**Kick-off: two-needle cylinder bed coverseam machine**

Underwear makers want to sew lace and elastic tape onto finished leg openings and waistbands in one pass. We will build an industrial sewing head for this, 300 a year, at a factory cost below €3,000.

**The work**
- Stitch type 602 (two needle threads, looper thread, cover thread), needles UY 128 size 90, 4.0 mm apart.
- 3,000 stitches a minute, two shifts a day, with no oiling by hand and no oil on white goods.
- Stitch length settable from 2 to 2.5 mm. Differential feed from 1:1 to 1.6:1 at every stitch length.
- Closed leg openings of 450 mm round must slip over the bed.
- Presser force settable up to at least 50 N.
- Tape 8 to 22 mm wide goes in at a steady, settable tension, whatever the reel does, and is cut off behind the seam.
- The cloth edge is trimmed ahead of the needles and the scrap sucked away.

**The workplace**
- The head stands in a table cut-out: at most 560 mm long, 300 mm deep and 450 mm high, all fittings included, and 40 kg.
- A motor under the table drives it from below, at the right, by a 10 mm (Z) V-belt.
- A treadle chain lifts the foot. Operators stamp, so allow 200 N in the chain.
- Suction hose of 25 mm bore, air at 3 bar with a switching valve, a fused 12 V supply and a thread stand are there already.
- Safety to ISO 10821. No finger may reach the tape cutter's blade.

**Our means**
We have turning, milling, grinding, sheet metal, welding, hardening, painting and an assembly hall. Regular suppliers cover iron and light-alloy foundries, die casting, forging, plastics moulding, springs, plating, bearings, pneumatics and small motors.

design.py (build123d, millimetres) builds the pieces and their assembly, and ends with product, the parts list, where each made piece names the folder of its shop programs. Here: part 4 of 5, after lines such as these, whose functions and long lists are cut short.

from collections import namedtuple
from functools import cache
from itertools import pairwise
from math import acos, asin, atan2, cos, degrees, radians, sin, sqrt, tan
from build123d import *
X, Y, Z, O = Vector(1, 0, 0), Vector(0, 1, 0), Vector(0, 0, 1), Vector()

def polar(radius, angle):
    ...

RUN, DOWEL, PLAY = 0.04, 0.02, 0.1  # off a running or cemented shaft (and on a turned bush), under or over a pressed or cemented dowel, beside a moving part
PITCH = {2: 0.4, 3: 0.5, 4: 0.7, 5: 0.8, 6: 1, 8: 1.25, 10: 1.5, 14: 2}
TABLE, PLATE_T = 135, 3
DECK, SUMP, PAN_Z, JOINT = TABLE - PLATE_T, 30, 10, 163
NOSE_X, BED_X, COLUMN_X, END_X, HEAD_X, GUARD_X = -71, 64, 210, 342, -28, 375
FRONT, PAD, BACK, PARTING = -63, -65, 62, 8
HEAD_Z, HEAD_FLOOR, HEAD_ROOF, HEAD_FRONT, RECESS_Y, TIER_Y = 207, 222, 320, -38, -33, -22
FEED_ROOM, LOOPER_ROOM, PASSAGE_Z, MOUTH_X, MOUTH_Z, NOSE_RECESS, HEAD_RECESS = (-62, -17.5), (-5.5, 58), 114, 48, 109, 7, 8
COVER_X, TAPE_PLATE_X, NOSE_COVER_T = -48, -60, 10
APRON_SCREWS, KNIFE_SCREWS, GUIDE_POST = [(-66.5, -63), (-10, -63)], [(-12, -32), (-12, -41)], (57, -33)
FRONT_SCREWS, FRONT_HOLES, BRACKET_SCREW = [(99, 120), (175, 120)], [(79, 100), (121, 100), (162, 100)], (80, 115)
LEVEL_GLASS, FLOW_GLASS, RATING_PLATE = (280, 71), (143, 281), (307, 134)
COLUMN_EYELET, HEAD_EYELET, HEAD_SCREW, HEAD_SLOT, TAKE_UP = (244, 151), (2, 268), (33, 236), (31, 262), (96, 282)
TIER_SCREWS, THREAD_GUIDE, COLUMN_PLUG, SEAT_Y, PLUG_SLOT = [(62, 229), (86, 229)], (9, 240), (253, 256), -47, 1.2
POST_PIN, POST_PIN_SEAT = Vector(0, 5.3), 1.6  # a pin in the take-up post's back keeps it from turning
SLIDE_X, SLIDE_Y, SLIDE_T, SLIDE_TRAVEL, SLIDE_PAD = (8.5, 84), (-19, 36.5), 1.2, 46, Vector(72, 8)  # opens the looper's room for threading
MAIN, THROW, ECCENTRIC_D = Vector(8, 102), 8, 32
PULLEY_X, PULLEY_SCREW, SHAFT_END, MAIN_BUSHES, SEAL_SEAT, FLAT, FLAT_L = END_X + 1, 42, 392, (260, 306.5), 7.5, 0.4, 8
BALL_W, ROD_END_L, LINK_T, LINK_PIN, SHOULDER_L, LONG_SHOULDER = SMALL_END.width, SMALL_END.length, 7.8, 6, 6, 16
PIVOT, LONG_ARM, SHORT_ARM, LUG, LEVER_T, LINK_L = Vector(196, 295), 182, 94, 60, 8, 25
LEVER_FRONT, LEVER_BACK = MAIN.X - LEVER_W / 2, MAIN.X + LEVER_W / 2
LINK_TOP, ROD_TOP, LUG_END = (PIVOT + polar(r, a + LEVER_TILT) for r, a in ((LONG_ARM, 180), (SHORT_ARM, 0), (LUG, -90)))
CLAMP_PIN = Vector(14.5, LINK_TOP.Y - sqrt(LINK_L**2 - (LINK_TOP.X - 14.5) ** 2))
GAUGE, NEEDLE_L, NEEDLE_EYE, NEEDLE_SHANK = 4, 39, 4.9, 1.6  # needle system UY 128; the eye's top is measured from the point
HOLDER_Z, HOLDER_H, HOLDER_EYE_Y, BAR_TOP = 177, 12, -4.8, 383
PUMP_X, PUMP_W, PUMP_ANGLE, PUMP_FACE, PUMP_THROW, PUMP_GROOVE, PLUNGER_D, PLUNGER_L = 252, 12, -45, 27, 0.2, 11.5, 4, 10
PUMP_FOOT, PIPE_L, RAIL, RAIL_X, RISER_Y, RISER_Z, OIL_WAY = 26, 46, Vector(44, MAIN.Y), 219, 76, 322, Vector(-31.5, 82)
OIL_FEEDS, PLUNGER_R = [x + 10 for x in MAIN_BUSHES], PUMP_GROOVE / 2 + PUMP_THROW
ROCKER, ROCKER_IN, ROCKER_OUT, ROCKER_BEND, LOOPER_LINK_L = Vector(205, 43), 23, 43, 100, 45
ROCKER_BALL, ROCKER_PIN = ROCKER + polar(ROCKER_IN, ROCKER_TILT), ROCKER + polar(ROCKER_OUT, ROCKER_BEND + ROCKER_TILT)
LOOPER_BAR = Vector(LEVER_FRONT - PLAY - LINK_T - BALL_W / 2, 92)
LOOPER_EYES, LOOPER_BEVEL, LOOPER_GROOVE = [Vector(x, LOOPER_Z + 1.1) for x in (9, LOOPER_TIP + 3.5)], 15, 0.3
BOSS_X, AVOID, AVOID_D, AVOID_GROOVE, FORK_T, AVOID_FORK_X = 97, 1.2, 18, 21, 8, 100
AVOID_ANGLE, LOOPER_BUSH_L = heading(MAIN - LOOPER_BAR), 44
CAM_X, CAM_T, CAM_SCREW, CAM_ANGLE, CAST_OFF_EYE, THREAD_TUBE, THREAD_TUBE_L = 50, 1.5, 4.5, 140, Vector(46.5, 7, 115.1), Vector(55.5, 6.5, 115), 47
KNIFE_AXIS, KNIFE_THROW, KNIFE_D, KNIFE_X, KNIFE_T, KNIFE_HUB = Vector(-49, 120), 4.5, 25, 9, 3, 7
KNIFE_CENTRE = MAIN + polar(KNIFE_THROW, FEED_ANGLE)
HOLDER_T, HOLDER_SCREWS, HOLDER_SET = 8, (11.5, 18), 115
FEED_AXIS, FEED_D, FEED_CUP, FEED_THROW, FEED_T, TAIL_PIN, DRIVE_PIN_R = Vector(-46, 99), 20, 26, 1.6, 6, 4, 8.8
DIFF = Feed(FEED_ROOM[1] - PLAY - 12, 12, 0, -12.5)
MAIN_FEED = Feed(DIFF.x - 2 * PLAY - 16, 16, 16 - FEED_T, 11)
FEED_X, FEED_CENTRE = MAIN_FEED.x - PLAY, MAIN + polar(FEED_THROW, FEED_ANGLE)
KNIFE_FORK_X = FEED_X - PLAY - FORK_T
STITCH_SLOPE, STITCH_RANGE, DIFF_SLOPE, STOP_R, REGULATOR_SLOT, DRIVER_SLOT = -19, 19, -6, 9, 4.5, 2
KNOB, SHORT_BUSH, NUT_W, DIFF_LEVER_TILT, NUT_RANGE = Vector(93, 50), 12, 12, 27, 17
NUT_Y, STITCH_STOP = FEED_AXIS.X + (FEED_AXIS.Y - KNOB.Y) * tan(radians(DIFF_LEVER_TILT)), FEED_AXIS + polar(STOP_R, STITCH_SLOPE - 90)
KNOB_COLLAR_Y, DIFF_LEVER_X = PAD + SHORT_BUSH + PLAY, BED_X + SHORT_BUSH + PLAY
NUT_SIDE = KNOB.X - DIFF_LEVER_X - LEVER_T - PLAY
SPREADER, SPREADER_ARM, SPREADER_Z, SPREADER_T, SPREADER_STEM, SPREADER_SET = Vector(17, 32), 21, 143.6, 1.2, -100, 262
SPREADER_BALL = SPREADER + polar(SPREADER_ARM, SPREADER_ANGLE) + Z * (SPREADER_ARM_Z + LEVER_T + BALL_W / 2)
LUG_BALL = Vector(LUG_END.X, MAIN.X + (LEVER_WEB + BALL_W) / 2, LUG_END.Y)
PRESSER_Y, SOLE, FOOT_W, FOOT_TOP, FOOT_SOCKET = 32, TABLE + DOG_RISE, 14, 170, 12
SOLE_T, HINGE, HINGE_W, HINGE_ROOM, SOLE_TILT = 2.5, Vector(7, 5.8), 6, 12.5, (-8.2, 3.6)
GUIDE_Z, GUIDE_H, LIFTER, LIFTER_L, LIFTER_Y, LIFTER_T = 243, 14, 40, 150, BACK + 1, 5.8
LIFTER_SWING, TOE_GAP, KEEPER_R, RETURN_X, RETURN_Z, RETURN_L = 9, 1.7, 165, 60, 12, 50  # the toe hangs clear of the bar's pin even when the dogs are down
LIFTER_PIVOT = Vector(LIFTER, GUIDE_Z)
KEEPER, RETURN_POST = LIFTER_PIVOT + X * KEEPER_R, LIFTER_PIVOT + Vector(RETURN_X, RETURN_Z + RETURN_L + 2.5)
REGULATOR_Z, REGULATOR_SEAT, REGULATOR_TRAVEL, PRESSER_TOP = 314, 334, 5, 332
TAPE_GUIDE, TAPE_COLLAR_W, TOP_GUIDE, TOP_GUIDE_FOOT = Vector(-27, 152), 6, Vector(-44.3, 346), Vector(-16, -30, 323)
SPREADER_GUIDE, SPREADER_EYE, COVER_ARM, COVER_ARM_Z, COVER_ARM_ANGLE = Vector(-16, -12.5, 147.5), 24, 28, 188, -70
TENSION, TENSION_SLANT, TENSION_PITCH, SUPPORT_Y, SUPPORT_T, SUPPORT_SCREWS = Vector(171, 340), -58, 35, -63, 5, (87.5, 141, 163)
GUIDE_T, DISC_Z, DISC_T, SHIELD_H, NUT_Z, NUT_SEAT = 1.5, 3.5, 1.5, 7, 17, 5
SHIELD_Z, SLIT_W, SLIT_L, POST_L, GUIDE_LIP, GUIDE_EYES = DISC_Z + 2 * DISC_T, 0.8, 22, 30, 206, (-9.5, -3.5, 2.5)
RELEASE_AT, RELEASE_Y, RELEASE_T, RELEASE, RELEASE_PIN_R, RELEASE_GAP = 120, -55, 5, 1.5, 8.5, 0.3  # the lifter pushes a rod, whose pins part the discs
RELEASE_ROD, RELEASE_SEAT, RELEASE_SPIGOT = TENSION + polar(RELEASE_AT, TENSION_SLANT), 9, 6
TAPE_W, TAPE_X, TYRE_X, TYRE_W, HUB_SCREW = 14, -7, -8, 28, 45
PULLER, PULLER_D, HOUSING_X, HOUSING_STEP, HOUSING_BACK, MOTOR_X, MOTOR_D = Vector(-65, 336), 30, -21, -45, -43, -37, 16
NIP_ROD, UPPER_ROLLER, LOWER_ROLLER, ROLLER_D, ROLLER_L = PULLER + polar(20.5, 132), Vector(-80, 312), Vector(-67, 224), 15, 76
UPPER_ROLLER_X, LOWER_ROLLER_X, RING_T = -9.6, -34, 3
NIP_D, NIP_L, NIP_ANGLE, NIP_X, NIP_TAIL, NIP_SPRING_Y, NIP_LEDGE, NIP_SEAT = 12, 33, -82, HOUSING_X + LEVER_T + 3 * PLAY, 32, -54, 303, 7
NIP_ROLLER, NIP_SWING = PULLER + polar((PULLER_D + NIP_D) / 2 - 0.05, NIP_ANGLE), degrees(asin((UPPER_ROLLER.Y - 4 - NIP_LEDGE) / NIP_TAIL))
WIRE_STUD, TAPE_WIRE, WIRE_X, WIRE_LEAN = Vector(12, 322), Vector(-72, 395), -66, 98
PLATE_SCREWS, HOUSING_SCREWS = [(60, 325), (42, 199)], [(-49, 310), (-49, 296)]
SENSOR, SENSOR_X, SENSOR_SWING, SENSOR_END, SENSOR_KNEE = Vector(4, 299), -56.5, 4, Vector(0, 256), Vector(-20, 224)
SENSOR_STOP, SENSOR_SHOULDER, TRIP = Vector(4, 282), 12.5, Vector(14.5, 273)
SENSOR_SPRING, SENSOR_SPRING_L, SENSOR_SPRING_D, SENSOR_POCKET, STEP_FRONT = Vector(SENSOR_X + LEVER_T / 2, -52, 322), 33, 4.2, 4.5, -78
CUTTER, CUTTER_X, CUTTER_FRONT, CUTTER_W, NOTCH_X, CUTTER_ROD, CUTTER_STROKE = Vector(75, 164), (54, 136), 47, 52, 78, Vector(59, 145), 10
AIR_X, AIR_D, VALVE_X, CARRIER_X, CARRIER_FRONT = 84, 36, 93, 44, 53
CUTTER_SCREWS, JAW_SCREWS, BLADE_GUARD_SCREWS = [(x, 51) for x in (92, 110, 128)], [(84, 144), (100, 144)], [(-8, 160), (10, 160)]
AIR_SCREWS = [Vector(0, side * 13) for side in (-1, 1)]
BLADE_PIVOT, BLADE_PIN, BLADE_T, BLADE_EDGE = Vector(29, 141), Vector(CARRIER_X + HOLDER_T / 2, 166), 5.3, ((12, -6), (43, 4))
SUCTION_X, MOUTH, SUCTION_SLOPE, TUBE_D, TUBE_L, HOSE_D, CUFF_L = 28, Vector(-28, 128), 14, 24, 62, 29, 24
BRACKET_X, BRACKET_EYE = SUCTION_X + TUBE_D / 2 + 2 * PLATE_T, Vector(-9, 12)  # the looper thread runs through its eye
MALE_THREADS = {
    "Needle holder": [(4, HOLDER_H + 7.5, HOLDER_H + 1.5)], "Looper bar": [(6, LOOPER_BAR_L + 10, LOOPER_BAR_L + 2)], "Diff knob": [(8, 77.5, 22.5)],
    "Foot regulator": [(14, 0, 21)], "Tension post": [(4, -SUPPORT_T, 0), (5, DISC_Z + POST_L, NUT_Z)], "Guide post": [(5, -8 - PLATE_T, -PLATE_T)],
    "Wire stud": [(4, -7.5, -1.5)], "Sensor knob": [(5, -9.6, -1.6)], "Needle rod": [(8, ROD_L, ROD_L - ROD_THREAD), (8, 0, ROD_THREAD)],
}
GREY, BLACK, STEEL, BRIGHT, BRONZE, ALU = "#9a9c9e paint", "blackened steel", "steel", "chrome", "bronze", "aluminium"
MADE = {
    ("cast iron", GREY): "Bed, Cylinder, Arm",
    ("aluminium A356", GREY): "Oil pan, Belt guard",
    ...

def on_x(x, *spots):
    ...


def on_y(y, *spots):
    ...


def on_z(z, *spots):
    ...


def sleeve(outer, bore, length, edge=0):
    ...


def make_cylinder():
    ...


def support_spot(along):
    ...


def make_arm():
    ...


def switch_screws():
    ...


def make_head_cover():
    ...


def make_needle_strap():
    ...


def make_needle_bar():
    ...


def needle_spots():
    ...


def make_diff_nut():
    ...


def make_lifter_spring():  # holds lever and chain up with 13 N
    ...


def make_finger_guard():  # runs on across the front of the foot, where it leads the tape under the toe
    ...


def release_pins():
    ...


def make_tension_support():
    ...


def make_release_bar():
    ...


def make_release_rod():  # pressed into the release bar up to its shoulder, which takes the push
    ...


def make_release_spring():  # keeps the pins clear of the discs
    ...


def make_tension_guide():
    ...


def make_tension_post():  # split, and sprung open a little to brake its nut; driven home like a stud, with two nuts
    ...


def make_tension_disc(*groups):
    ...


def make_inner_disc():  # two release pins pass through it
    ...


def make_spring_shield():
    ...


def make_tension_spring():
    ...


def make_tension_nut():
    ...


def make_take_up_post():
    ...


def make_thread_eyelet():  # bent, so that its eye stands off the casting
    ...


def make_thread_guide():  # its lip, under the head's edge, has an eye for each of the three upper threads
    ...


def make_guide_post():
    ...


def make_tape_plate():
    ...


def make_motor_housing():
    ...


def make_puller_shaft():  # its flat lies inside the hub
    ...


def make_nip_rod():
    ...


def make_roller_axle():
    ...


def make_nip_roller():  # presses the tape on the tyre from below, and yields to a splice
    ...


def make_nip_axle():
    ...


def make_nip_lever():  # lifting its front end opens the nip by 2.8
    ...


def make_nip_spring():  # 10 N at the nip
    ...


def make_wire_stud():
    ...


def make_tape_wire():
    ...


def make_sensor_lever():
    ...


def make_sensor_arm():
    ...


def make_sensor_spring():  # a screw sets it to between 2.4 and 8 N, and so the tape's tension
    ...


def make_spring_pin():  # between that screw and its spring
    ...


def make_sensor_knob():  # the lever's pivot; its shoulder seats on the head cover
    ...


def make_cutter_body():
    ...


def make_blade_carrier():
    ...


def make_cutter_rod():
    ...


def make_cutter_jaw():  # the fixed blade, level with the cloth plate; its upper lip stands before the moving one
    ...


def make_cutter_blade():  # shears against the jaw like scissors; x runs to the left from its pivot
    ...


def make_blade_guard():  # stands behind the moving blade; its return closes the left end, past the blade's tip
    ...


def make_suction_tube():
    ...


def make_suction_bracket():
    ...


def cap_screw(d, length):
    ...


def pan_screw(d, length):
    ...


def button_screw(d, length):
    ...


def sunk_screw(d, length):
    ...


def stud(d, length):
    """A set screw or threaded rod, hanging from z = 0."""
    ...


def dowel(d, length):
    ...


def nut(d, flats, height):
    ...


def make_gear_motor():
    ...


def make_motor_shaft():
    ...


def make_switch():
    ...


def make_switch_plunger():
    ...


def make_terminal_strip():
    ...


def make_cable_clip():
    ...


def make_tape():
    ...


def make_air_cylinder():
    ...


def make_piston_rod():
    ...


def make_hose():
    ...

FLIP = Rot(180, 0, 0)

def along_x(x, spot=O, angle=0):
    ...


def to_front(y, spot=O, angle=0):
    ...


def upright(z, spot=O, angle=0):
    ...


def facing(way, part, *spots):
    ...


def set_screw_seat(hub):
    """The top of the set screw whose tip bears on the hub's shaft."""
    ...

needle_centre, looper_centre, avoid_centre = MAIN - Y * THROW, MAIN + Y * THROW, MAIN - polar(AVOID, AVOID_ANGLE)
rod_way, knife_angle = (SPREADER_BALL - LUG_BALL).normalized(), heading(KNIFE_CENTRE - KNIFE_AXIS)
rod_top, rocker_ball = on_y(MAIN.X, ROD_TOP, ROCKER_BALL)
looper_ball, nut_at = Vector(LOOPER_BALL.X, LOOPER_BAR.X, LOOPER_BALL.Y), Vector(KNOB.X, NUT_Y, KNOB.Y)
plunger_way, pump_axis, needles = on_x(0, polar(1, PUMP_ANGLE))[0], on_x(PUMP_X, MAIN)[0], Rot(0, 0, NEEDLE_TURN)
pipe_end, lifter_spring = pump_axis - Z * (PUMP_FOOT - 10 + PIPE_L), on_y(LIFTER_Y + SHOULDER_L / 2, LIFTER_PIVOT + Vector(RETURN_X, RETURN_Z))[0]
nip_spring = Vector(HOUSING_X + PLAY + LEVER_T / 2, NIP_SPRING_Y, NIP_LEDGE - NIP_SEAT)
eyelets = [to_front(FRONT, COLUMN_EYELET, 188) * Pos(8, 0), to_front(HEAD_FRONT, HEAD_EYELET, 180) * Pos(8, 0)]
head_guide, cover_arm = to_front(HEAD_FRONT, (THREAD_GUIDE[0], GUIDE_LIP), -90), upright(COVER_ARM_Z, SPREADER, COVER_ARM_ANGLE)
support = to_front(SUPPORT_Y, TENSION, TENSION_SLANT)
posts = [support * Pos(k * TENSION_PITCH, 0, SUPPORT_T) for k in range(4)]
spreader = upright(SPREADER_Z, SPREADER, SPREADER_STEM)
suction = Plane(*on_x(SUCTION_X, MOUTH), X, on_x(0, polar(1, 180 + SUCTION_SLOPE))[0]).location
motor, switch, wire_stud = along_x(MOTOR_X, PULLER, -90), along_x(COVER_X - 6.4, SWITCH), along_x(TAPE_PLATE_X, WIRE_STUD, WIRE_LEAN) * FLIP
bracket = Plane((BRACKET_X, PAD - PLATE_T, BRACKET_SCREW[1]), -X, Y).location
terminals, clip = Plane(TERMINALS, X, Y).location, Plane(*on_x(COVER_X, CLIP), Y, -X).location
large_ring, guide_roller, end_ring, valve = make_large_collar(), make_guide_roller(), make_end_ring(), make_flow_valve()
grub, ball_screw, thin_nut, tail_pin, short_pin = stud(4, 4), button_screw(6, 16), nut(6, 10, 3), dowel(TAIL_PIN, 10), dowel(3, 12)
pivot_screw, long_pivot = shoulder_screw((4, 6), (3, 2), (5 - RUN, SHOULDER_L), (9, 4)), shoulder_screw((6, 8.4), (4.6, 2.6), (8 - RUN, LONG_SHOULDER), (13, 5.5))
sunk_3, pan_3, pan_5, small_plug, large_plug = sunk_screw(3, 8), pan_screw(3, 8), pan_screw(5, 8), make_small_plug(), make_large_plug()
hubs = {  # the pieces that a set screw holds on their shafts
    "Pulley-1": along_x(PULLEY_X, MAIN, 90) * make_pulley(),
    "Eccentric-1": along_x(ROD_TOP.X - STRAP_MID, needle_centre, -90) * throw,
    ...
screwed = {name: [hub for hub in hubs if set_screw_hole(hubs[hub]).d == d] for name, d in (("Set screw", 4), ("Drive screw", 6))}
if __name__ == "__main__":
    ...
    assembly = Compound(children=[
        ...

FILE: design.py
        *facing(Y, pivot_screw, *on_y(LIFTER_Y, KEEPER, RETURN_POST)),  # Pivot screw
        Pos(lifter_spring) * make_lifter_spring(),  # Lifter spring-1
        Location() * make_finger_guard(),  # Finger guard-1
        *[hubs[f"Tape collar-{k}"] for k in (1, 2)],  # Tape collar

        *facing(Y, make_release_rod(), *on_y(RELEASE_Y - RELEASE_T, RELEASE_ROD)),  # Release rod
        to_front(RELEASE_Y, TENSION, TENSION_SLANT) * make_release_bar(),  # Release bar-1
        *[support * Pos(x, y, SUPPORT_T + DISC_Z + DISC_T - RELEASE_GAP - 16) * piece for piece in [dowel(2, 16)] for x, y in release_pins()],  # Release pin
        to_front(RELEASE_Y - RELEASE_T + RELEASE_SEAT, RELEASE_ROD) * make_release_spring(),  # Release spring-1
        to_front(RELEASE_Y, support_spot(SUPPORT_SCREWS[0])) * sleeve(8, 4.3, RELEASE_Y - SUPPORT_Y),  # Support spacer-1
        support * make_tension_support(),  # Tension support-1
        *[support * Pos(along, 0, SUPPORT_T) * sunk_screw(4, 20) for along in SUPPORT_SCREWS],  # Support screw
        *[post * Rot(0, 0, 108) * Pos(31, 9.5) * guide for guide in [make_tension_guide()] for post in posts],  # Tension guide
        *[post * piece for piece in [make_tension_post()] for post in posts],  # Tension post
        *[post * Pos(0, 0, DISC_Z + DISC_T) * FLIP * piece for piece in [make_inner_disc()] for post in posts],  # Inner disc
        *[post * Pos(0, 0, DISC_Z + DISC_T) * piece for piece in [make_tension_disc()] for post in posts],  # Tension disc
        *[post * Pos(0, 0, SHIELD_Z) * piece for piece in [make_spring_shield()] for post in posts],  # Spring shield
        *[post * Pos(0, 0, SHIELD_Z + DISC_T) * make_tension_spring() for post in posts],  # Tension spring
        *[post * Pos(0, 0, NUT_Z) * piece for piece in [make_tension_nut()] for post in posts],  # Tension nut
        to_front(SEAT_Y, TAKE_UP) * make_take_up_post(),  # Take-up post-1
        *facing(Y, dowel(2, 8), *on_y(SEAT_Y - POST_PIN_SEAT + 2 * PLAY, Vector(TAKE_UP) + POST_PIN)),  # Post pin
        *[place * piece for piece in [make_thread_eyelet()] for place in eyelets],  # Thread eyelet

        head_guide * make_thread_guide(),  # Thread guide-1
        upright(TABLE, GUIDE_POST) * make_guide_post(),  # Guide post-1

        along_x(TAPE_PLATE_X) * make_tape_plate(),  # Tape plate-1
        *facing(X, sleeve(10, 5.3, 9), *on_x(TAPE_PLATE_X + PLATE_T, *PLATE_SCREWS)),  # Spacer
        *facing(-X, cap_screw(5, 20), *on_x(TAPE_PLATE_X, *PLATE_SCREWS)),  # Tape plate screw

        Location() * make_motor_housing(),  # Motor housing-1
        *facing(-X, sunk_3, *on_x(TAPE_PLATE_X, *HOUSING_SCREWS)),  # Housing screw
        motor * make_gear_motor(),  # Gear motor-1
        motor * make_motor_shaft(),  # Motor shaft-1
        motor * Pos(0, 0, 1) * make_puller_shaft(),  # Puller shaft-1
        motor * Pos(0, 4, 4.5) * Rot(-90, 0, 0) * stud(2, 3),  # Motor shaft screw-1
        hubs["Puller hub-1"],  # Puller hub-1
        along_x(TYRE_X, PULLER) * sleeve(PULLER_D, 19.4, TYRE_W),  # Puller tyre-1
        along_x(HOUSING_X - 15, NIP_ROD) * make_nip_rod(),  # Nip rod-1
        *[hubs[f"Tape finger-{k}"] for k in (1, 2)],  # Tape finger
        along_x(HOUSING_X - 14, UPPER_ROLLER) * make_roller_axle(),  # Roller axle-1
        *facing(X, guide_roller, *on_x(UPPER_ROLLER_X, UPPER_ROLLER), *on_x(LOWER_ROLLER_X, LOWER_ROLLER)),  # Guide roller
        *[along_x(x + end, spot) * end_ring for x, spot in ((UPPER_ROLLER_X, UPPER_ROLLER), (LOWER_ROLLER_X, LOWER_ROLLER)) for end in (-RING_T - PLAY, ROLLER_L + PLAY)],  # End ring
        along_x(NIP_X + NIP_L + PLAY, NIP_ROLLER) * end_ring,  # End ring-5
        along_x(HOUSING_X + PLAY) * make_nip_lever(),  # Nip lever-1
        along_x(HOUSING_X + PLAY, NIP_ROLLER) * make_nip_axle(),  # Nip axle-1
        along_x(NIP_X, NIP_ROLLER) * make_nip_roller(),  # Nip roller-1
        Pos(nip_spring) * make_nip_spring(),  # Nip spring-1
        wire_stud * make_wire_stud(),  # Wire stud-1
        along_x(TAPE_PLATE_X + PLATE_T, WIRE_STUD) * nut(4, 7, 3.2),  # Stud nut-1
        Location() * make_tape_wire(),  # Tape wire-1
        along_x(SENSOR_X) * make_sensor_lever(),  # Sensor lever-1
        Location() * make_sensor_arm(),  # Sensor arm-1
        *facing(-X, make_sensor_knob(), *on_x(COVER_X, SENSOR)),  # Sensor knob
        along_x(COVER_X - 7, SENSOR_STOP) * dowel(4, 12),  # Sensor stop-1
        *facing(Y, make_sensor_spring(), SENSOR_SPRING),  # Sensor spring
        *facing(Y, make_spring_pin(), SENSOR_SPRING),  # Spring pin
        *facing(-Y, stud(4, 30), SENSOR_SPRING - Y * 33),  # Setting screw
        *facing(-Y, nut(4, 7, 2.2), (SENSOR_SPRING.X, STEP_FRONT, SENSOR_SPRING.Z)),  # Setting nut
        switch * make_switch(),  # Switch-1
        switch * make_switch_plunger(),  # Switch plunger-1
        *facing(-X, pan_screw(2, 10), *on_x(COVER_X - 6.4, *switch_screws())),  # Switch screw
        *facing(-Y, stud(4, 8), *on_x(SENSOR_X + LEVER_T / 2, TRIP - X * 8)),  # Trip screw
        terminals * make_terminal_strip(),  # Terminal strip-1
        terminals * Pos(0, 0, 6.4) * pan_screw(2, 10),  # Terminal screw-1
        clip * make_cable_clip(),  # Cable clip-1
        clip * Pos(0, 0, 2.4) * pan_screw(4, 8),  # Clip screw-1
        Pos(TAPE_X, 0, 0) * make_tape(),  # Tape-1

        Location() * make_cutter_body(),  # Cutter body-1
        *facing(-Z, sunk_3, *on_z(DECK, *CUTTER_SCREWS)),  # Cutter screw
        along_x(AIR_X, CUTTER) * make_air_cylinder(),  # Air cylinder-1
        along_x(CARRIER_X + HOLDER_T, CUTTER) * make_piston_rod(),  # Piston rod-1
        *facing(-X, cap_screw(4, 16), *on_x(AIR_X - 8, *[CUTTER + spot for spot in AIR_SCREWS])),  # Air cylinder screw
        to_front(CUTTER.X - AIR_D / 2, (VALVE_X, CUTTER.Y)) * valve,  # Flow valve-1
        to_front(CUTTER.X + AIR_D / 2, (AIR_X + 60, CUTTER.Y)) * Rot(0, 180, 0) * valve,  # Flow valve-2
        along_x(CARRIER_X) * make_blade_carrier(),  # Blade carrier-1
        *facing(-X, button_screw(6, 16), *on_x(CARRIER_X, CUTTER)),  # Carrier screw
        along_x(CARRIER_X, CUTTER_ROD) * make_cutter_rod(),  # Cutter rod-1
        *facing(Y, dowel(4, 12), *on_y(CUTTER_FRONT + 0.3, BLADE_PIN)),  # Blade pin
        to_front(CUTTER_FRONT) * make_cutter_jaw(),  # Cutter jaw-1
        *facing(-Y, pan_3, *on_y(CUTTER_FRONT - PLATE_T, *JAW_SCREWS)),  # Jaw screw
        to_front(CUTTER_FRONT, BLADE_PIVOT) * Rot(0, 180, 0) * make_cutter_blade(),  # Cutter blade-1
        *facing(Y, sleeve(10, 5.3, 0.5), *on_y(CUTTER_FRONT + SHOULDER_L - 0.52, BLADE_PIVOT)),  # Blade spring
        *facing(Y, pivot_screw, *on_y(CUTTER_FRONT, BLADE_PIVOT)),  # Pivot screw
        to_front(CUTTER_FRONT - PLATE_T, BLADE_PIVOT) * nut(4, 7, 3.2),  # Pivot nut-1
        *facing(Y, sleeve(8, 4.3, 6), *on_y(CUTTER_FRONT, *BLADE_GUARD_SCREWS)),  # Guard spacer
        to_front(CUTTER_FRONT + 6 + PLATE_T) * make_blade_guard(),  # Blade guard-1
        *facing(-Y, pan_screw(4, 12), *on_y(CUTTER_FRONT - PLATE_T, *BLADE_GUARD_SCREWS)),  # Blade guard screw
        suction * make_suction_tube(),  # Suction tube-1
        bracket * make_suction_bracket(),  # Suction bracket-1
        *facing(-Y, pan_screw(5, 10), *on_y(PAD - PLATE_T, BRACKET_SCREW)),  # Bracket screw
        hubs["Hose cuff-1"],  # Hose cuff-1
        suction * Pos(0, 0, TUBE_L) * Rot(0, 0, 180) * make_hose(),  # Hose-1
        *[set_screw_seat(hubs[hub]) * grub for hub in screwed["Set screw"]],  # Set screw
        *[set_screw_seat(hubs[hub]) * stud(6, 6) for hub in screwed["Drive screw"]],  # Drive screw
        *facing(Y, grub, (MOTOR_X - 4.5, PULLER.X + (MOTOR_D - RUN) / 2 + 4, PULLER.Y)),  # Clamp screw
        *facing(-Y, grub, (-29, NIP_ROD.X - 7 + RUN / 2, NIP_ROD.Y)),  # Clamp screw
        *facing(-X, grub, *on_x(WIRE_X - 6.5, WIRE_STUD)),  # Clamp screw
    ])

    def copies(name, *numbers):
        """Pin-1 to Pin-n for one number n, else those numbered."""
        return [f"{name}-{k}" for k in (range(1, numbers[0] + 1) if len(numbers) == 1 else numbers)]

    def set_screw(hub):
        return next(f"{name}-{held.index(hub) + 1}" for name, held in screwed.items() if hub in held)

    def listed(names):
        """Copies from a text: a name without a number is the only copy of its piece."""
        names = [name.strip() for name in names.split(",")] if isinstance(names, str) else names
        return [name if name[0] == "@" or name[-1].isdigit() else f"{name}-1" for name in names]

    def body(names):
        return [*listed(names), *[set_screw(name) for name in listed(names) if name in hubs]]

    def joined(kind, hosts):
        return [[copy, *listed([host]), kind] for host, names in hosts.items() for copy in listed(names)]

    def put(names, *moves):
        """One step, with the moves from its place outward. A hub gets its set screw first; this stands back until the shaft is in"""
        names = listed(names)
        preset = [name for name in names if name in hubs and name not in ("Pulley-1", "Eccentric-1", "Eccentric-2", "Take-up cam-1", "Needle lever-1", "Puller hub-1")]  # these are screwed onto flats afterwards
        aside = [{"group": name, "steps": [{"put": [name]}, {"put": [set_screw(name)], "from": Plane(set_screw_seat(hubs[name])).z_dir, "travel": 45}]} for name in preset]
        return [*aside, {"put": [f"@{name}" if name in preset else name for name in names], **({"path": list(moves)} if moves else {})}]

    def group(name, *steps):
        return [{"group": name, "steps": sum(steps, [])}]

    def joint(name, kind, on, at, axis, moves=None, **more):
        return {"name": name, "type": kind, "on": on, "moves": moves or name, "at": at, "axis": axis, **more}

    def at_x(x, spot):
        return on_x(x, spot)[0]

    def at_y(y, spot):
        return on_y(y, spot)[0]

    standard = {  # every screw on a moving piece, and every pivot, takes medium threadlocker, which is not listed as a join
        "ISO4762 M4x10": "Foot screw", "ISO4762 M4x12": "Nose screw", "ISO4762 M4x16": "Air cylinder screw", "ISO4026 M4x30": "Setting screw",
        "ISO4762 M5x20": "Pan screw, Tape plate screw, Cover screw", "ISO4762 M5x30": "Guard screw", "ISO4762 M6x16": "Cylinder bolt", "ISO4762 M8x25": "Arm bolt",
        "ISO7380 M3x6": "Cast-off screw", "ISO7380 M3x8": "Needle guard screw", "ISO7380 M3x10": "Dog screw",
        "ISO7380 M6x16": "Ball screw, Carrier screw", "ISO7380 M8x10": "Drain screw", "ISO7045 M2x10": "Switch screw, Terminal screw",
        "ISO7045 M3x8": "Looper screw, Knife screw, Spreader screw, Jaw screw", "ISO7045 M4x8": "Tier screw, Eyelet screw, Clip screw",
        "ISO7045 M4x12": "Isolator screw, Blade guard screw", "ISO7045 M5x8": "Front screw", "ISO7045 M5x10": "Bracket screw",
        "ISO10642 M3x8": "Plate screw, Housing screw, Cutter screw", "ISO10642 M4x20": "Support screw",
        "ISO4026 M2x3": "Needle screw, Motor shaft screw", "ISO4026 M3x10": "Guide screw", "ISO4026 M4x4": "Set screw, Clamp screw", "ISO4026 M4x8": "Trip screw", "ISO4026 M5x5": "Pump plug",
        "ISO4026 M6x6": "Drive screw, Wall screw, Rail plug", "ISO4026 M8x6": "Screw plug", "ISO4026 M10x10": "Filler screw",
        "ROD M6x20": "Looper rod", "ROD M6x140": "Spreader rod", "ISO4032 M4": "Stud nut, Pivot nut", "ISO4035 M4": "Setting nut", "ISO4035 M6": "Lock nut", "ISO4035 M8": "Rod nut",
        "ISO2338 2x8": "Post pin", "ISO2338 2x16": "Release pin", "ISO2338 3x12": "Stop pin, Eccentric pin, Hinge pin", "ISO2338 4x12": "Sensor stop", "ISO2338 6x30": "Lift pin",
        "ISO2338 8x16": "Cylinder dowel, Arm dowel", "DIN137 M5": "Blade spring", "DIN137 M8": "Knife spring", "ORING 5x2": "O-ring",
    }

    def unit(name, material, finish, *threads, **more):
        return {"bought": name, "material": material, "finish": finish, **({"threads": list(threads)} if threads else {}), **more}

    def thread(d, start, end, male=False):
        return {"male": male, "d": d, "pitch": PITCH[d], "from": start, "to": end}

    pieces = {name: {"folder": name.lower().replace(" ", "_").replace("-", "_"), "material": material, "finish": finish} for (material, finish), names in MADE.items() for name in names.split(", ")}
    pieces["Bed plug"]["folder"] = "small_plug"
    pieces |= {name: {"bought": size, **({"finish": BLACK} if "screw" in name else {})} for size, names in standard.items() for name in names.split(", ")}
    pieces |= {name: unit(f"sintered bronze bush {size}", "sintered bronze SINT-A50, oil-soaked", BRONZE) for name, size in (
        ("Long bush", "12 x 16 x 20"), ("Short bush", "12 x 16 x 12"), ("Bar bush", "8 x 12 x 16"), ("Small bush", "8 x 12 x 8"))}
    pieces |= {name: unit(f"hardened dowel pin {size}, steel, ISO 8734", "hardened steel, 60 HRC", STEEL) for name, size in (
        ("Tail pin", "4 m6 x 10"), ("Pump plunger", "4 m6 x 10"), ("Blade pin", "4 m6 x 12"), ("Link pin", "6 m6 x 20"), ("Rod pin", "8 m6 x 20"))}
    pieces |= {name + part: unit(f"needle roller bearing with drawn cup, HK20{feed.width}", "bearing steel", STEEL)
               for name, feed in (("Main bearing", MAIN_FEED), ("Diff bearing", DIFF)) for part in ("", " needles")}
    pieces |= {name: unit(f"spacer sleeve {size}", "aluminium", ALU) for name, size in (("Spacer", "5.3 x 10 x 9"), ("Support spacer", "4.3 x 8 x 8"), ("Guard spacer", "4.3 x 8 x 6"))}
    ROD_END, LARGE_ROD_END = "rod end ISO 12240-4 K, female M6", "rod end ISO 12240-4 K, female M8"
    SWITCH_NAME = "snap-action switch with pin plunger, 20 x 10 x 6.4, 5 A"
    MOTOR = "spur gear motor, 16 mm round, 3 mm D shaft, 12 V 2 W, 200 rpm"  # clamped by its gearbox, and not by screws in its face
    AIR = "round short-stroke air cylinder, bore 25, stroke 10, double-acting, two M4 in its face"  # valve and hoses, at 3 bar, are the workplace's
    pieces |= {
        "Rod end": unit(ROD_END, "zinc steel", "zinc steel", thread(6, Z * -30, Z * -18)), "Rod end ball": unit(ROD_END, "bearing steel", BRIGHT),
        "Large rod end": unit(LARGE_ROD_END, "zinc steel", "zinc steel", thread(8, Z * -36, Z * -20)), "Large rod end ball": unit(LARGE_ROD_END, "bearing steel", BRIGHT),
        "Pivot screw": unit("shoulder screw 5 x 6, M4, 12.9", "alloy steel 12.9", BLACK, thread(4, Z * -2, Z * -8, True)),
        "Shoulder screw": unit("shoulder screw 8 x 16, M6, ISO 7379, 12.9", "alloy steel 12.9", BLACK, thread(6, Z * -2.6, Z * -11, True)),
        "Friction washer": unit("disc spring DIN 2093 C, 25 x 12.2 x 0.7, 600 N", "spring steel", BLACK),
        "Felt pad": unit("wool felt disc 10 x 3", "felt", "white fabric"), "Strainer": unit("push-on sintered bronze oil strainer for 6 mm pipe", "sintered bronze", BRONZE),
        "Needle": unit("sewing machine needle UY 128, size 90, ball point", "hardened steel", BRIGHT),
        "Sight glass": unit("plug-in oil sight glass 16 mm", "polyamide", "clear"), "Flow glass": unit("plug-in domed oil sight glass 16 mm", "polyamide", "clear"),
        "Shaft seal": unit("rotary shaft seal 12 x 22 x 7, type A, fkm", "rubber FKM", "black rubber"),
        "Drain seal": unit("flat sealing ring DIN 7603 8 x 12 x 1, copper, for M8", "copper, annealed", "copper"),
        "Isolator": unit("oil-proof rubber isolator 20 x 10 for 9 kg, for an M4 screw", "rubber NBR", "black rubber"),
        "Puller tyre": unit("soft rubber roller sleeve 30 x 28, for a 20 mm hub", "rubber", "black rubber"),
        "Gear motor": unit(MOTOR, "steel", "zinc steel", grams=22), "Motor shaft": unit(MOTOR, "steel", STEEL),
        "Switch": unit(SWITCH_NAME, "PBT", "black plastic"), "Switch plunger": unit(SWITCH_NAME, "PBT", "black plastic"),
        "Terminal strip": unit("screw terminals for 2.5 mm2, 2 poles at 8 mm", "PA6", "white plastic"),  # takes the lead of the workplace's fused 12 V supply
        "Cable clip": unit("nylon loop clip for 3 mm of cable, M4", "PA6", "black plastic"),
        "Tape": unit("elastic tape 14 mm", "fabric", "white fabric", prop=True), "Hose": unit("spiral suction hose, bore 25", "PVC", "light grey plastic"),
        "Air cylinder": unit(AIR, "aluminium", "black paint", thread(5, (-18, 0, 9), (-12, 0, 9)), thread(5, (18, 0, 60), (12, 0, 60)), *[thread(4, spot, spot + Z * 9) for spot in AIR_SCREWS]),
        "Piston rod": unit(AIR, "stainless steel", BRIGHT, thread(6, O, Z * 12)),
        "Flow valve": unit("one-way flow control valve M5, elbow, for 6 mm hose", "brass", "black plastic", thread(5, O, Z * -4, True)),
    }
    for name, cut in MALE_THREADS.items():
        pieces[name]["threads"] = [thread(d, Z * start, Z * end, True) for d, start, end in cut]
    for name, piece, d in (("Needle bar", make_needle_bar(), 4), ("Diff nut", make_diff_nut(), 8), ("Arm", make_arm(), 14), ("Tension support", make_tension_support(), 4),
                           ("Tension nut", make_tension_nut(), 5), ("Cylinder", make_cylinder(), 5), ("Needle strap", make_needle_strap(), 8), ("Head cover", make_head_cover(), 5)):
        pieces[name]["threads"] = [thread(d, tap.mouth, tap.mouth + tap.way * tap.depth) for tap in piece.holes if tap.kind == "tap" and tap.d == d]

    LEFT, RIGHT, FORE, AFT, UP, DOWN = (way * 550 for way in (-X, X, -Y, Y, Z, -Z))  # clear of the machine
    suction_way = Plane(suction).z_dir
    tags = [(motor * Pos(u, 0, -26)).position for u in (-5, 5)]
    pins = [(switch * Pos(9.3, v, 3.2)).position for v in (-8, 0.8)]  # common, and normally open
    poles = [(terminals * Pos(u, -8.25, 3.4)).position for u in (-4, 4)]
    clipped = [(clip * Pos(-9.5, 0, 2.7)).position + Z * up for up in (7, -7)]
    to_clip = [Vector(point) for point in ((-64, -48, 346), (-52, -34, 342), (-44, -28, 339), (-44, 40, 339), (-52, 46, 332), *clipped)]
    wires = [("red", [poles[0], (-42, 74, 278), (-51, 72, 278), (-51, 44, 268), pins[0]]), ("red", [tags[0], *[point - Y * 0.7 for point in to_clip], (-51, 42, 282), pins[1]]),
             ("black", [tags[1], *[point + Y * 0.7 for point in to_clip], (-51, 72, 286), (-36, 74, 284), poles[1]])]
    to_tension = [[("frame", eye + Vector(40, 0, 22)), ("frame", eye), ("frame", (post * Pos(0, 3, DISC_Z + DISC_T)).position), ("frame", (post * Pos(0, -14, DISC_Z + DISC_T)).position)]
                  for post in posts for eye in [(post * Rot(0, 0, 108) * Pos(39.5, 9.5, 5.5)).position]]
    head_eyes = [[("frame", (head_guide * Pos(x, y, 7.25)).position) for x in (1.2, 3.3)] for y in GUIDE_EYES]
    column_eye, head_eye = [[("frame", (place * Pos(9.53, 0, 8.07) * Pos(-0.7 * side, 0, 0.85 * side)).position) for side in (1, -1)] for place in eyelets]

    to_needle = [[("frame", (TAKE_UP[0] - 7, SEAT_Y - 1, TAKE_UP[1] + z)), ("needle bar", (x, 0, BAR_TOP + 1)), ("frame", at_x(x, TOP_GUIDE + polar(1.8, 155))), *eye,
                  *[("needle bar", (needles * Pos(tip.X, HOLDER_EYE_Y, HOLDER_Z + up)).position) for up in (HOLDER_H + 0.5, -0.5)],
                  ("needle bar", (needles * Pos(tip + Vector(0, -0.6, NEEDLE_EYE))).position)]
                 for (x, z), eye, tip in zip(((-9, 83), (9, 77)), head_eyes, needle_spots())]

    to_spreader = [("frame", (TAKE_UP[0], SEAT_Y - 3, TAKE_UP[1] - 13)), *head_eye, *head_eyes[2], *[("spreader", (cover_arm * Pos(COVER_ARM, 0, z)).position) for z in (LEVER_T + 0.5, -0.5)],
                   *[("frame", SPREADER_GUIDE + Vector(SPREADER_EYE, 0, z)) for z in (1.8, -1.8)], ("spreader", (spreader * Pos(polar(42.5, -28.5))).position)]
    to_looper = [*column_eye, *[("frame", (bracket * Pos(BRACKET_EYE + Z * z)).position) for z in (-0.5, 3.5)], ("frame", THREAD_TUBE - Y * (THREAD_TUBE_L + 0.5)),
                 ("frame", THREAD_TUBE + Y * 0.5), ("frame", CAST_OFF_EYE - X * 1.5), *[("looper", eye) for eye in on_y(0.8, LOOPER_EYES[0]) + on_y(-0.7, *LOOPER_EYES)]]
    wicks = [[("frame", (FLOW_GLASS[0], MAIN.X, RISER_Z - 3.5)), ("needle lever", (60, MAIN.X, 318)), ("needle link", at_y(MAIN.X, LINK_TOP + Y * 6.5))],
             [("frame", (BED_X + 10.5, OIL_WAY.X, 60)), *[("frame", at_x(x, OIL_WAY)) for x in (BED_X + 10.5, FEED_ROOM[1] - 3)], ("knife", at_x(KNIFE_FORK_X + 4, KNIFE_CENTRE + polar(18.5, knife_angle - 90)))]]
    spans = [span for start, rest in zip(to_tension, (*to_needle, to_spreader, to_looper)) for span in pairwise(start + rest)]  # of the four taut threads
    nut_range = (NUT_RANGE, KNOB_COLLAR_Y + 8 + NUT_W / 2 - NUT_Y)  # between the two collars
    product = {
        "name": "Two-needle cylinder bed coverseam machine",
        "yearly": 300,
        "pieces": pieces,
        "bodies": {
            "frame": ["Bed-1"],
            "crank": body("Main shaft, Pulley, Eccentric-1, Eccentric-2, Avoid eccentric, Main eccentric, Eccentric pin, Knife eccentric, Take-up cam, Main bearing needles, Diff bearing needles"),
            "plunger": body("Pump plunger"),
            "needle rod": body("Needle strap, Needle rod, Large rod end, Rod nut-1, Rod nut-2"),
            "needle lever": body("Needle lever, Lever pin, Link pin-1, Rod pin, Large rod end ball, Rod end ball-3, Ball screw-2"),
            "needle link": body("Needle link"),
            "needle bar": body("Needle bar, Bar clamp, Link pin-2, Needle holder, Needle-1, Needle-2, Needle screw-1, Needle screw-2, Bar eyelet, Eyelet screw"),
            "spreader rod": body("Spreader rod, Rod end-3, Rod end-4, Lock nut-1, Lock nut-2"),
            "spreader": body("Spreader shaft, Spreader arm, Rod end ball-4, Ball screw-3, Collar-3, Cover take-up, Blade holder-2, Spreader, Spreader screw-1, Spreader screw-2"),
            "looper rod": body("Strap, Looper rod, Rod end-1"),
            "rocker": body("Rocker, Rocker shaft, Rod end ball-1, Link pin-3, Shoulder screw-1"),
            "looper link": body("Looper link, Rod end ball-2, Ball screw-1"),
            "looper": body("Looper bar, Rod end-2, Avoid fork, Looper holder, Looper, Looper screw-1, Looper screw-2"),
            "avoid": body("Avoid ring"),
            "main feed": body("Main feed bar, Main bearing, Tail pin-1, Main dog, Dog screw-1, Dog screw-2"),
            "diff feed": body("Diff feed bar, Diff bearing, Tail pin-2, Diff dog, Dog screw-3, Dog screw-4"),
            "stitch length": body("Stitch regulator, Large collar-1"),
            "differential": body("Diff shaft, Large collar-2, Diff lever"),
            "diff nut": body("Diff nut, Tail pin-3"),
            "diff knob": body("Diff knob, Collar-1, Collar-5, O-ring"),
            "knife": body("Knife shaft, Knife fork, Collar-2, Blade holder-1, Upper knife, Knife screw-1, Knife screw-2"),
            "foot": body("Presser bar, Presser guide, Lift pin, Foot shank, Foot screw, Hinge pin"),
            "sole": body("Presser foot"),
            "release": body(["Release rod", "Release bar", *copies("Release pin", 8)]),
            **{f"disc {k}": [f"Tension disc-{k}", f"Spring shield-{k}"] for k in (1, 2, 3, 4)},
            "slide plate": body("Slide plate"),
            "lifter": body("Lifter lever"),
            "foot pressure": body("Foot regulator"),
            **{f"tension {k}": [f"Tension nut-{k}"] for k in (1, 2, 3, 4)},
            "puller": body("Motor shaft, Puller shaft, Motor shaft screw, Puller hub, Puller tyre, Collar-4"),
            "upper roller": ["Guide roller-1"],
            "nip": body("Nip lever, Nip axle, End ring-5"),
            "nip roller": body("Nip roller"),
            "sensor": body("Sensor lever, Trip screw, Sensor arm, End ring-3, End ring-4"),
            "lower roller": ["Guide roller-2"],
            "switch": ["Switch plunger-1"],
            "cutter": body("Piston rod, Blade carrier, Carrier screw, Cutter rod, Blade pin"),
            "blade": body("Cutter blade"),
        },
        "joins": [
            *joined("press", {
                "Bed": "Long bush-1, Main bush-1, Main bush-2, Short bush-3, Looper bush, Bar bush-2, Bar bush-3, Knob bush, Shaft seal-1, Shaft seal-2, Arm dowel-1, Arm dowel-2",
                "Cylinder": "Short bush-1, Short bush-2, Bar bush-1, Small bush-1",
                "Arm": "Long bush-2, Long bush-3, Bar bush-4, Bar bush-5, Bar bush-6, Bar bush-7",
                "Needle lever": "Link pin-1, Rod pin", "Bar clamp": "Link pin-2", "Rocker": "Link pin-3", "Eccentric pin": "Main eccentric, Knife eccentric",
                "Main feed bar": "Tail pin-1, Main bearing", "Diff feed bar": "Tail pin-2, Diff bearing", "Diff nut": "Tail pin-3", "Presser guide": "Lift pin", "Foot shank": "Hinge pin",
                "Release bar": ["Release rod", *copies("Release pin", 8)], "Motor housing": "Small bush-2", "Puller hub": "Puller tyre", "Blade carrier": "Blade pin"}),
            *joined("glue", {  # round seats take retaining compound. The bed's joint faces and the threads through its walls take sealant, not listed
                "Bed": "Rating plate, Sight glass, Bed plug, Large plug-1, Small plug-2, Cylinder dowel-1, Cylinder dowel-2, Oil rail, Oil riser, Felt pad",
                "Cylinder": "Stop pin, Thread tube", "Pump body": "Oil rail, Oil pipe", "Oil pipe": "Strainer",
                "Head cover": "Finger guard, Sensor stop", "Blade carrier": "Cutter rod", "Hose cuff": "Hose",
                "Arm": "Eyelet guard, Spreader guide, Flow glass, Small plug-1, Column plug, Large plug-2, Oil riser, Post pin",
                "Roller axle": "Motor housing, End ring-1, End ring-2", "Sensor arm": "Sensor lever, End ring-3, End ring-4", "Nip axle": "Nip lever, End ring-5"}),
            *joined("solder", {"Suction bracket": "Suction tube"}),  # silver solder
        ],
        "joints": [
            joint("crank", "hinge", "frame", at_x(PULLEY_X, MAIN), -X),
            joint("plunger", "slide", "frame", pump_axis + plunger_way * 11, plunger_way, range=[-2 * PUMP_THROW, 0]),
            joint("needle rod", "turn-slide", "crank", at_x(ROD_TOP.X, needle_centre), X),
            joint("needle lever", "hinge", "frame", at_y(MAIN.X, PIVOT), Y),
            joint("needle link", "hinge", "needle lever", at_y(MAIN.X, LINK_TOP), Y),
            joint("needle bar", "slide", "frame", Z * HEAD_FLOOR, Z),
            joint("spreader rod", "ball", "needle lever", LUG_BALL, rod_way),
            joint("spreader", "hinge", "frame", SPREADER + Z * HEAD_FLOOR, Z),
            joint("looper rod", "turn-slide", "crank", at_x(ROCKER_BALL.X, looper_centre), X),
            joint("rocker", "hinge", "frame", at_y(MAIN.X, ROCKER), Y),
            joint("looper link", "hinge", "rocker", at_y(LEVER_FRONT - 4, ROCKER_PIN), Y),
            joint("looper", "turn-slide", "frame", at_x(BOSS_X - 8, LOOPER_BAR), X),
            joint("avoid", "turn-slide", "crank", at_x(AVOID_FORK_X + 4, avoid_centre), X),
            joint("main feed", "hinge", "crank", at_x(MAIN_FEED.x + 8, FEED_CENTRE), X),
            joint("diff feed", "hinge", "crank", at_x(DIFF.x + 6, FEED_CENTRE), X),
            joint("knife", "hinge", "frame", at_x(-8, KNIFE_AXIS), X),
            joint("stitch length", "hinge", "frame", at_x(NOSE_X + 4, FEED_AXIS), X, range=[-STITCH_RANGE, STITCH_RANGE], holds_by=["Friction washer-1", "Large collar-1"]),  # 1.6 to 3 mm
            joint("diff knob", "hinge", "frame", at_y(PAD + 6, KNOB), Y, range=[-mm * 360 / PITCH[8] for mm in nut_range], holds_by=["O-ring-1", "Knob bush-1"]),  # the front dog feeds 3.6 to 1.6 mm
            joint("diff nut", "slide", "frame", nut_at, Y),
            joint("differential", "hinge", "frame", at_x(BED_X + 6, FEED_AXIS), X),
            joint("foot", "slide", "frame", (0, PRESSER_Y, HEAD_FLOOR), Z, range=[0, LIFTER * tan(radians(LIFTER_SWING)) - TOE_GAP]),
            joint("sole", "hinge", "foot", at_x(0, HINGE + Y * SOLE), X, range=SOLE_TILT, after={"lifter": 5}, holds_by="load"),
            joint("lifter", "hinge", "frame", at_y(LIFTER_Y + 3, LIFTER_PIVOT), Y, range=[0, LIFTER_SWING]),  # lifts the foot 5.8 off the throat plate
            joint("release", "slide", "frame", at_y(0, RELEASE_ROD), -Y, range=[0, RELEASE]),
            *[joint(f"disc {k + 1}", "slide", "frame", (post * Pos(0, 0, SHIELD_Z)).position, -Y, range=[0, RELEASE - RELEASE_GAP]) for k, post in enumerate(posts)],
            joint("slide plate", "slide", "frame", SLIDE_PAD + Z * DECK, X, range=[0, SLIDE_TRAVEL], holds_by=["Felt pad-1", "Slide plate-1"]),
            joint("foot pressure", "screw", "frame", (0, PRESSER_Y, REGULATOR_SEAT), -Z, pitch=PITCH[14], range=[mm * 360 / PITCH[14] for mm in (REGULATOR_Z - REGULATOR_SEAT - 2, REGULATOR_TRAVEL)],
                  comes_out=True, holds_by=["Foot regulator-1", "Arm-1"]),
            *[joint(f"tension {k + 1}", "screw", "frame", (post * Pos(0, 0, 26)).position, Y, pitch=PITCH[5], range=[mm * 360 / PITCH[5] for mm in (-13, NUT_Z - SHIELD_Z - SHIELD_H)],
                    comes_out=True, holds_by=[f"Tension nut-{k + 1}", f"Tension post-{k + 1}"]) for k, post in enumerate(posts)],
            joint("puller", "hinge", "frame", at_x(HOUSING_X - 4, PULLER), X),
            joint("upper roller", "hinge", "frame", at_x(30, UPPER_ROLLER), X),
            joint("nip", "hinge", "frame", at_x(HOUSING_X + 4, UPPER_ROLLER), X, range=[-NIP_SWING, 0]),
            joint("nip roller", "hinge", "nip", at_x(0, NIP_ROLLER), X),
            joint("sensor", "hinge", "frame", at_x(SENSOR_X + 4, SENSOR), X, range=[0, SENSOR_SWING]),
            joint("lower roller", "hinge", "sensor", at_x(0, LOWER_ROLLER), X),
            joint("switch", "slide", "frame", at_x(COVER_X - 3.2, TRIP + X * 2), Y, range=[0, 1]),
            joint("cutter", "slide", "frame", at_x(AIR_X, CUTTER), -X, range=[0, CUTTER_STROKE]),
            joint("blade", "hinge", "frame", at_y(CUTTER_FRONT + 3, BLADE_PIVOT), Y),
        ],
        "loops": [
            {"between": ["needle rod", "needle lever"], "type": "ball", "at": rod_top, "axis": Y},
            {"between": ["needle link", "needle bar"], "at": at_y(MAIN.X, CLAMP_PIN), "axis": Y},
            {"between": ["spreader rod", "spreader"], "type": "ball", "at": SPREADER_BALL, "axis": Z},
            {"between": ["looper rod", "rocker"], "type": "ball", "at": rocker_ball, "axis": Y},
            {"between": ["looper link", "looper"], "type": "ball", "at": looper_ball, "axis": Y},
            {"between": ["looper", "avoid"], "type": "slot", "at": at_x(AVOID_FORK_X + 4, avoid_centre), "axis": X, "along": at_x(0, polar(1, AVOID_ANGLE))},
            {"between": ["knife", "crank"], "type": "slot", "at": at_x(KNIFE_FORK_X + 4, KNIFE_CENTRE), "axis": X, "along": at_x(0, polar(1, knife_angle))},
            {"between": ["stitch length", "main feed"], "type": "slot", "at": at_x(MAIN_FEED.x + MAIN_FEED.tail - 2, FEED_AXIS), "axis": X, "along": at_x(0, polar(1, STITCH_SLOPE))},
            {"between": ["differential", "diff feed"], "type": "slot", "at": at_x(DIFF.x + FEED_T + 2, FEED_AXIS), "axis": X, "along": at_x(0, polar(1, DIFF_SLOPE))},
            {"between": ["differential", "diff nut"], "type": "slot", "at": nut_at - X * (NUT_SIDE + 3), "axis": X, "along": at_x(0, polar(1, DIFF_LEVER_TILT - 90))},
            {"between": ["blade", "cutter"], "type": "slot", "at": at_y(CUTTER_FRONT + 3, BLADE_PIN), "axis": Y, "along": at_y(0, BLADE_PIN - BLADE_PIVOT).normalized()},
        ],
        "couples": [{"follows": "diff nut", "drive": "diff knob", "ratio": -PITCH[8] / 360, "between": ["Diff nut-1", "Diff knob-1"]},
                    {"follows": "nip roller", "drive": "puller", "friction": True, "between": ["Nip roller-1", "Puller tyre-1"]}],
        "followers": [{"joint": name, "between": listed(pair), "toward": -1} for name, pair in (
            ("switch", "Switch plunger, Trip screw"), ("plunger", "Pump plunger, Main shaft"), ("foot", "Lift pin, Lifter lever"), ("release", "Release rod, Lifter lever"),
            *[(f"disc {k}", f"Tension disc-{k}, Release pin-{2 * k - 1}, Release pin-{2 * k}") for k in (1, 2, 3, 4)])],

        "stops": [
            {"joint": "foot", "at": 0, "between": ["Presser foot-1", "Main dog-1"]}, {"joint": "release", "at": 0, "between": ["Release bar-1", "Arm-1"]},
            *[{"joint": f"disc {k}", "at": 0, "between": [f"Tension disc-{k}", f"Inner disc-{k}"]} for k in (1, 2, 3, 4)],
            *[{"joint": "sole", "at": end, "between": ["Presser foot-1", "Foot shank-1"]} for end in SOLE_TILT],
            *[{"joint": "lifter", "at": end, "between": ["Lifter lever-1", "Pivot screw-1"]} for end in (0, LIFTER_SWING)],
            *[{"joint": "slide plate", "at": end, "between": ["Slide plate-1", plate]} for end, plate in ((0, "Throat plate-1"), (SLIDE_TRAVEL, "Bed plate-1"))],
            {"joint": "nip", "at": 0, "between": ["Nip roller-1", "Puller tyre-1"]}, {"joint": "nip", "at": -NIP_SWING, "between": ["Nip lever-1", "Motor housing-1"]},
            *[{"joint": "stitch length", "at": end, "between": ["Stitch regulator-1", "Stop pin-1"]} for end in (-STITCH_RANGE, STITCH_RANGE)],
            *[{"joint": "diff nut", "at": end, "between": ["Diff nut-1", ring]} for end, ring in zip(nut_range, ("Collar-5", "Collar-1"))],
            *[{"joint": "sensor", "at": end, "between": ["Sensor lever-1", "Sensor stop-1"]} for end in (0, SENSOR_SWING)],
        ],

        "springs": [
            {"copy": "Presser spring-1", "from": ["foot", (0, PRESSER_Y, GUIDE_Z + GUIDE_H / 2)], "to": ["foot pressure", (0, PRESSER_Y, REGULATOR_Z)]},
            {"copy": "Lifter spring-1", "from": ["lifter", lifter_spring], "to": ["frame", lifter_spring + Z * RETURN_L]},
            {"copy": "Pump spring-1", "from": ["plunger", pump_axis + plunger_way * (PLUNGER_R + PLUNGER_L)], "to": ["frame", pump_axis + plunger_way * (PUMP_FACE - 5)]},
            {"copy": "Release spring-1", "from": ["release", at_y(RELEASE_Y - RELEASE_T + RELEASE_SEAT, RELEASE_ROD)], "to": ["frame", at_y(SUPPORT_Y, RELEASE_ROD)]},
            {"copy": "Nip spring-1", "from": ["frame", nip_spring], "to": ["nip", (nip_spring.X, nip_spring.Y, UPPER_ROLLER.Y - 2)]},
            {"copy": "Sensor spring-1", "from": ["frame", SENSOR_SPRING], "to": ["sensor", SENSOR_SPRING + Y * SENSOR_SPRING_L]},
            *[{"copy": f"Tension spring-{k + 1}", "from": [f"disc {k + 1}", (post * Pos(0, 0, SHIELD_Z + DISC_T)).position],
               "to": [f"tension {k + 1}", (post * Pos(0, 0, NUT_Z + NUT_SEAT)).position]} for k, post in enumerate(posts)],
        ],
        "cables": [
            *[{"d": 1.4, "finish": f"{colour} plastic", "through": [["frame", point] for point in route]} for colour, route in wires],
            *[{"d": 1.5, "finish": "white fabric", "through": span} for wick in wicks for span in pairwise(wick)],  # oil wicks, to the needle link and the knife's fork
            *[{"d": 0.4, "finish": "white fabric", "through": span} for span in spans],
        ],
        "order": [  # threaded pieces are turned in along the moves that are given
            *put("Bed"), *put("Long bush-1, Looper bush, Short bush-3, Cylinder dowel-1, Cylinder dowel-2", LEFT), *put("Shaft seal-2", LEFT),
            *put("Main bush-1", X * 22, DOWN), *put("Main bush-2", RIGHT), *put("Bar bush-2", AFT), *put("Bar bush-3, Rail plug-3", AFT), *put([*copies("Arm dowel", 2), "Felt pad"], UP),
            *put(["Knob bush", "Bed plug", "Large plug", "Sight glass", *copies("Wall screw", 3)], FORE),
            *group("cylinder", put("Cylinder"), put("Short bush-1", LEFT), put("Short bush-2, Small bush-1, Stop pin", LEFT), put("Bar bush-1", RIGHT)),
            *put("@cylinder", LEFT), *put(copies("Cylinder bolt", 3), -X * 18, UP), *put("Take-up cam", -X * 6, UP), *put("Cast-off plate", Z * 3, -X * 6, UP),
            *put("Front guard, Rear guard", UP), *put([*copies("Cast-off screw", 2), *copies("Needle guard screw", 4)], UP),
            *group("avoid", put("Avoid fork"), put("Avoid ring", at_x(0, polar(50, AVOID_ANGLE))), put("Avoid eccentric", RIGHT)), *put("@avoid", DOWN),
            *group("feed", put("Main eccentric"), put("Eccentric pin", LEFT),
                   group("diff feed", put("Diff feed bar"), put("Tail pin-2", RIGHT), put("Diff bearing, Diff bearing needles", RIGHT)), put("@diff feed", RIGHT),
                   group("main feed", put("Main feed bar"), put("Tail pin-1", LEFT), put("Main bearing, Main bearing needles", LEFT)), put("@main feed", LEFT),
                   put("Knife eccentric", LEFT), put("Knife fork", LEFT), put("Large collar-2", RIGHT)),
            *put("@feed", UP),
            *group("looper", put("Looper holder"), put("Looper", AFT), put(copies("Looper screw", 2), AFT)), *put("@looper", UP), *put("Looper bar", X * 104, -Z * 25, -X * 35, DOWN),
            *put("Diff lever", DOWN), *put("Diff shaft", X * 108, Y * 14, DOWN), *put("Friction washer", UP), *put("Large collar-1", UP), *put("Stitch regulator", LEFT),
            *group("rocker", put("Strap"), put("Eccentric-2", RIGHT), put("Looper rod", DOWN), put("Rod end-1, Rod end ball-1", DOWN), put("Rocker", -X * 60), put("Link pin-3", AFT),
                   put("Looper link", FORE), put("Shoulder screw-1", FORE), put("Rod end-2, Rod end ball-2", FORE), put("Ball screw-1", FORE)),
            *put("@rocker", X * 11, -Z * 15, -X * 12, DOWN), *put("Rocker shaft", AFT), *put("Small plug-2", AFT),
            *put("Collar-1", DOWN), *group("nut", put("Diff nut"), put("Tail pin-3", LEFT)), *put("@nut", X * 7, DOWN),
            *group("knob", put("Diff knob"), put("O-ring", AFT)), *put("@knob", FORE), *put("Collar-5", Y * 13, DOWN),
            *put("Knife spring", UP), *put("Collar-2", UP), *put("Blade holder-1", UP), *put("Knife shaft", LEFT),
            *put("Main dog, Diff dog", UP), *put(copies("Dog screw", 4), UP), *put("Throat plate", UP), *put("Cylinder plate", UP), *put("Slot cover", DOWN), *put("Lower knife", UP), *put("Apron", UP),
            *put([f"Plate screw-{k}" for k in range(5, 17)], UP), *put("Upper knife", X * 3, UP), *put(copies("Knife screw", 2), X * 9, UP),
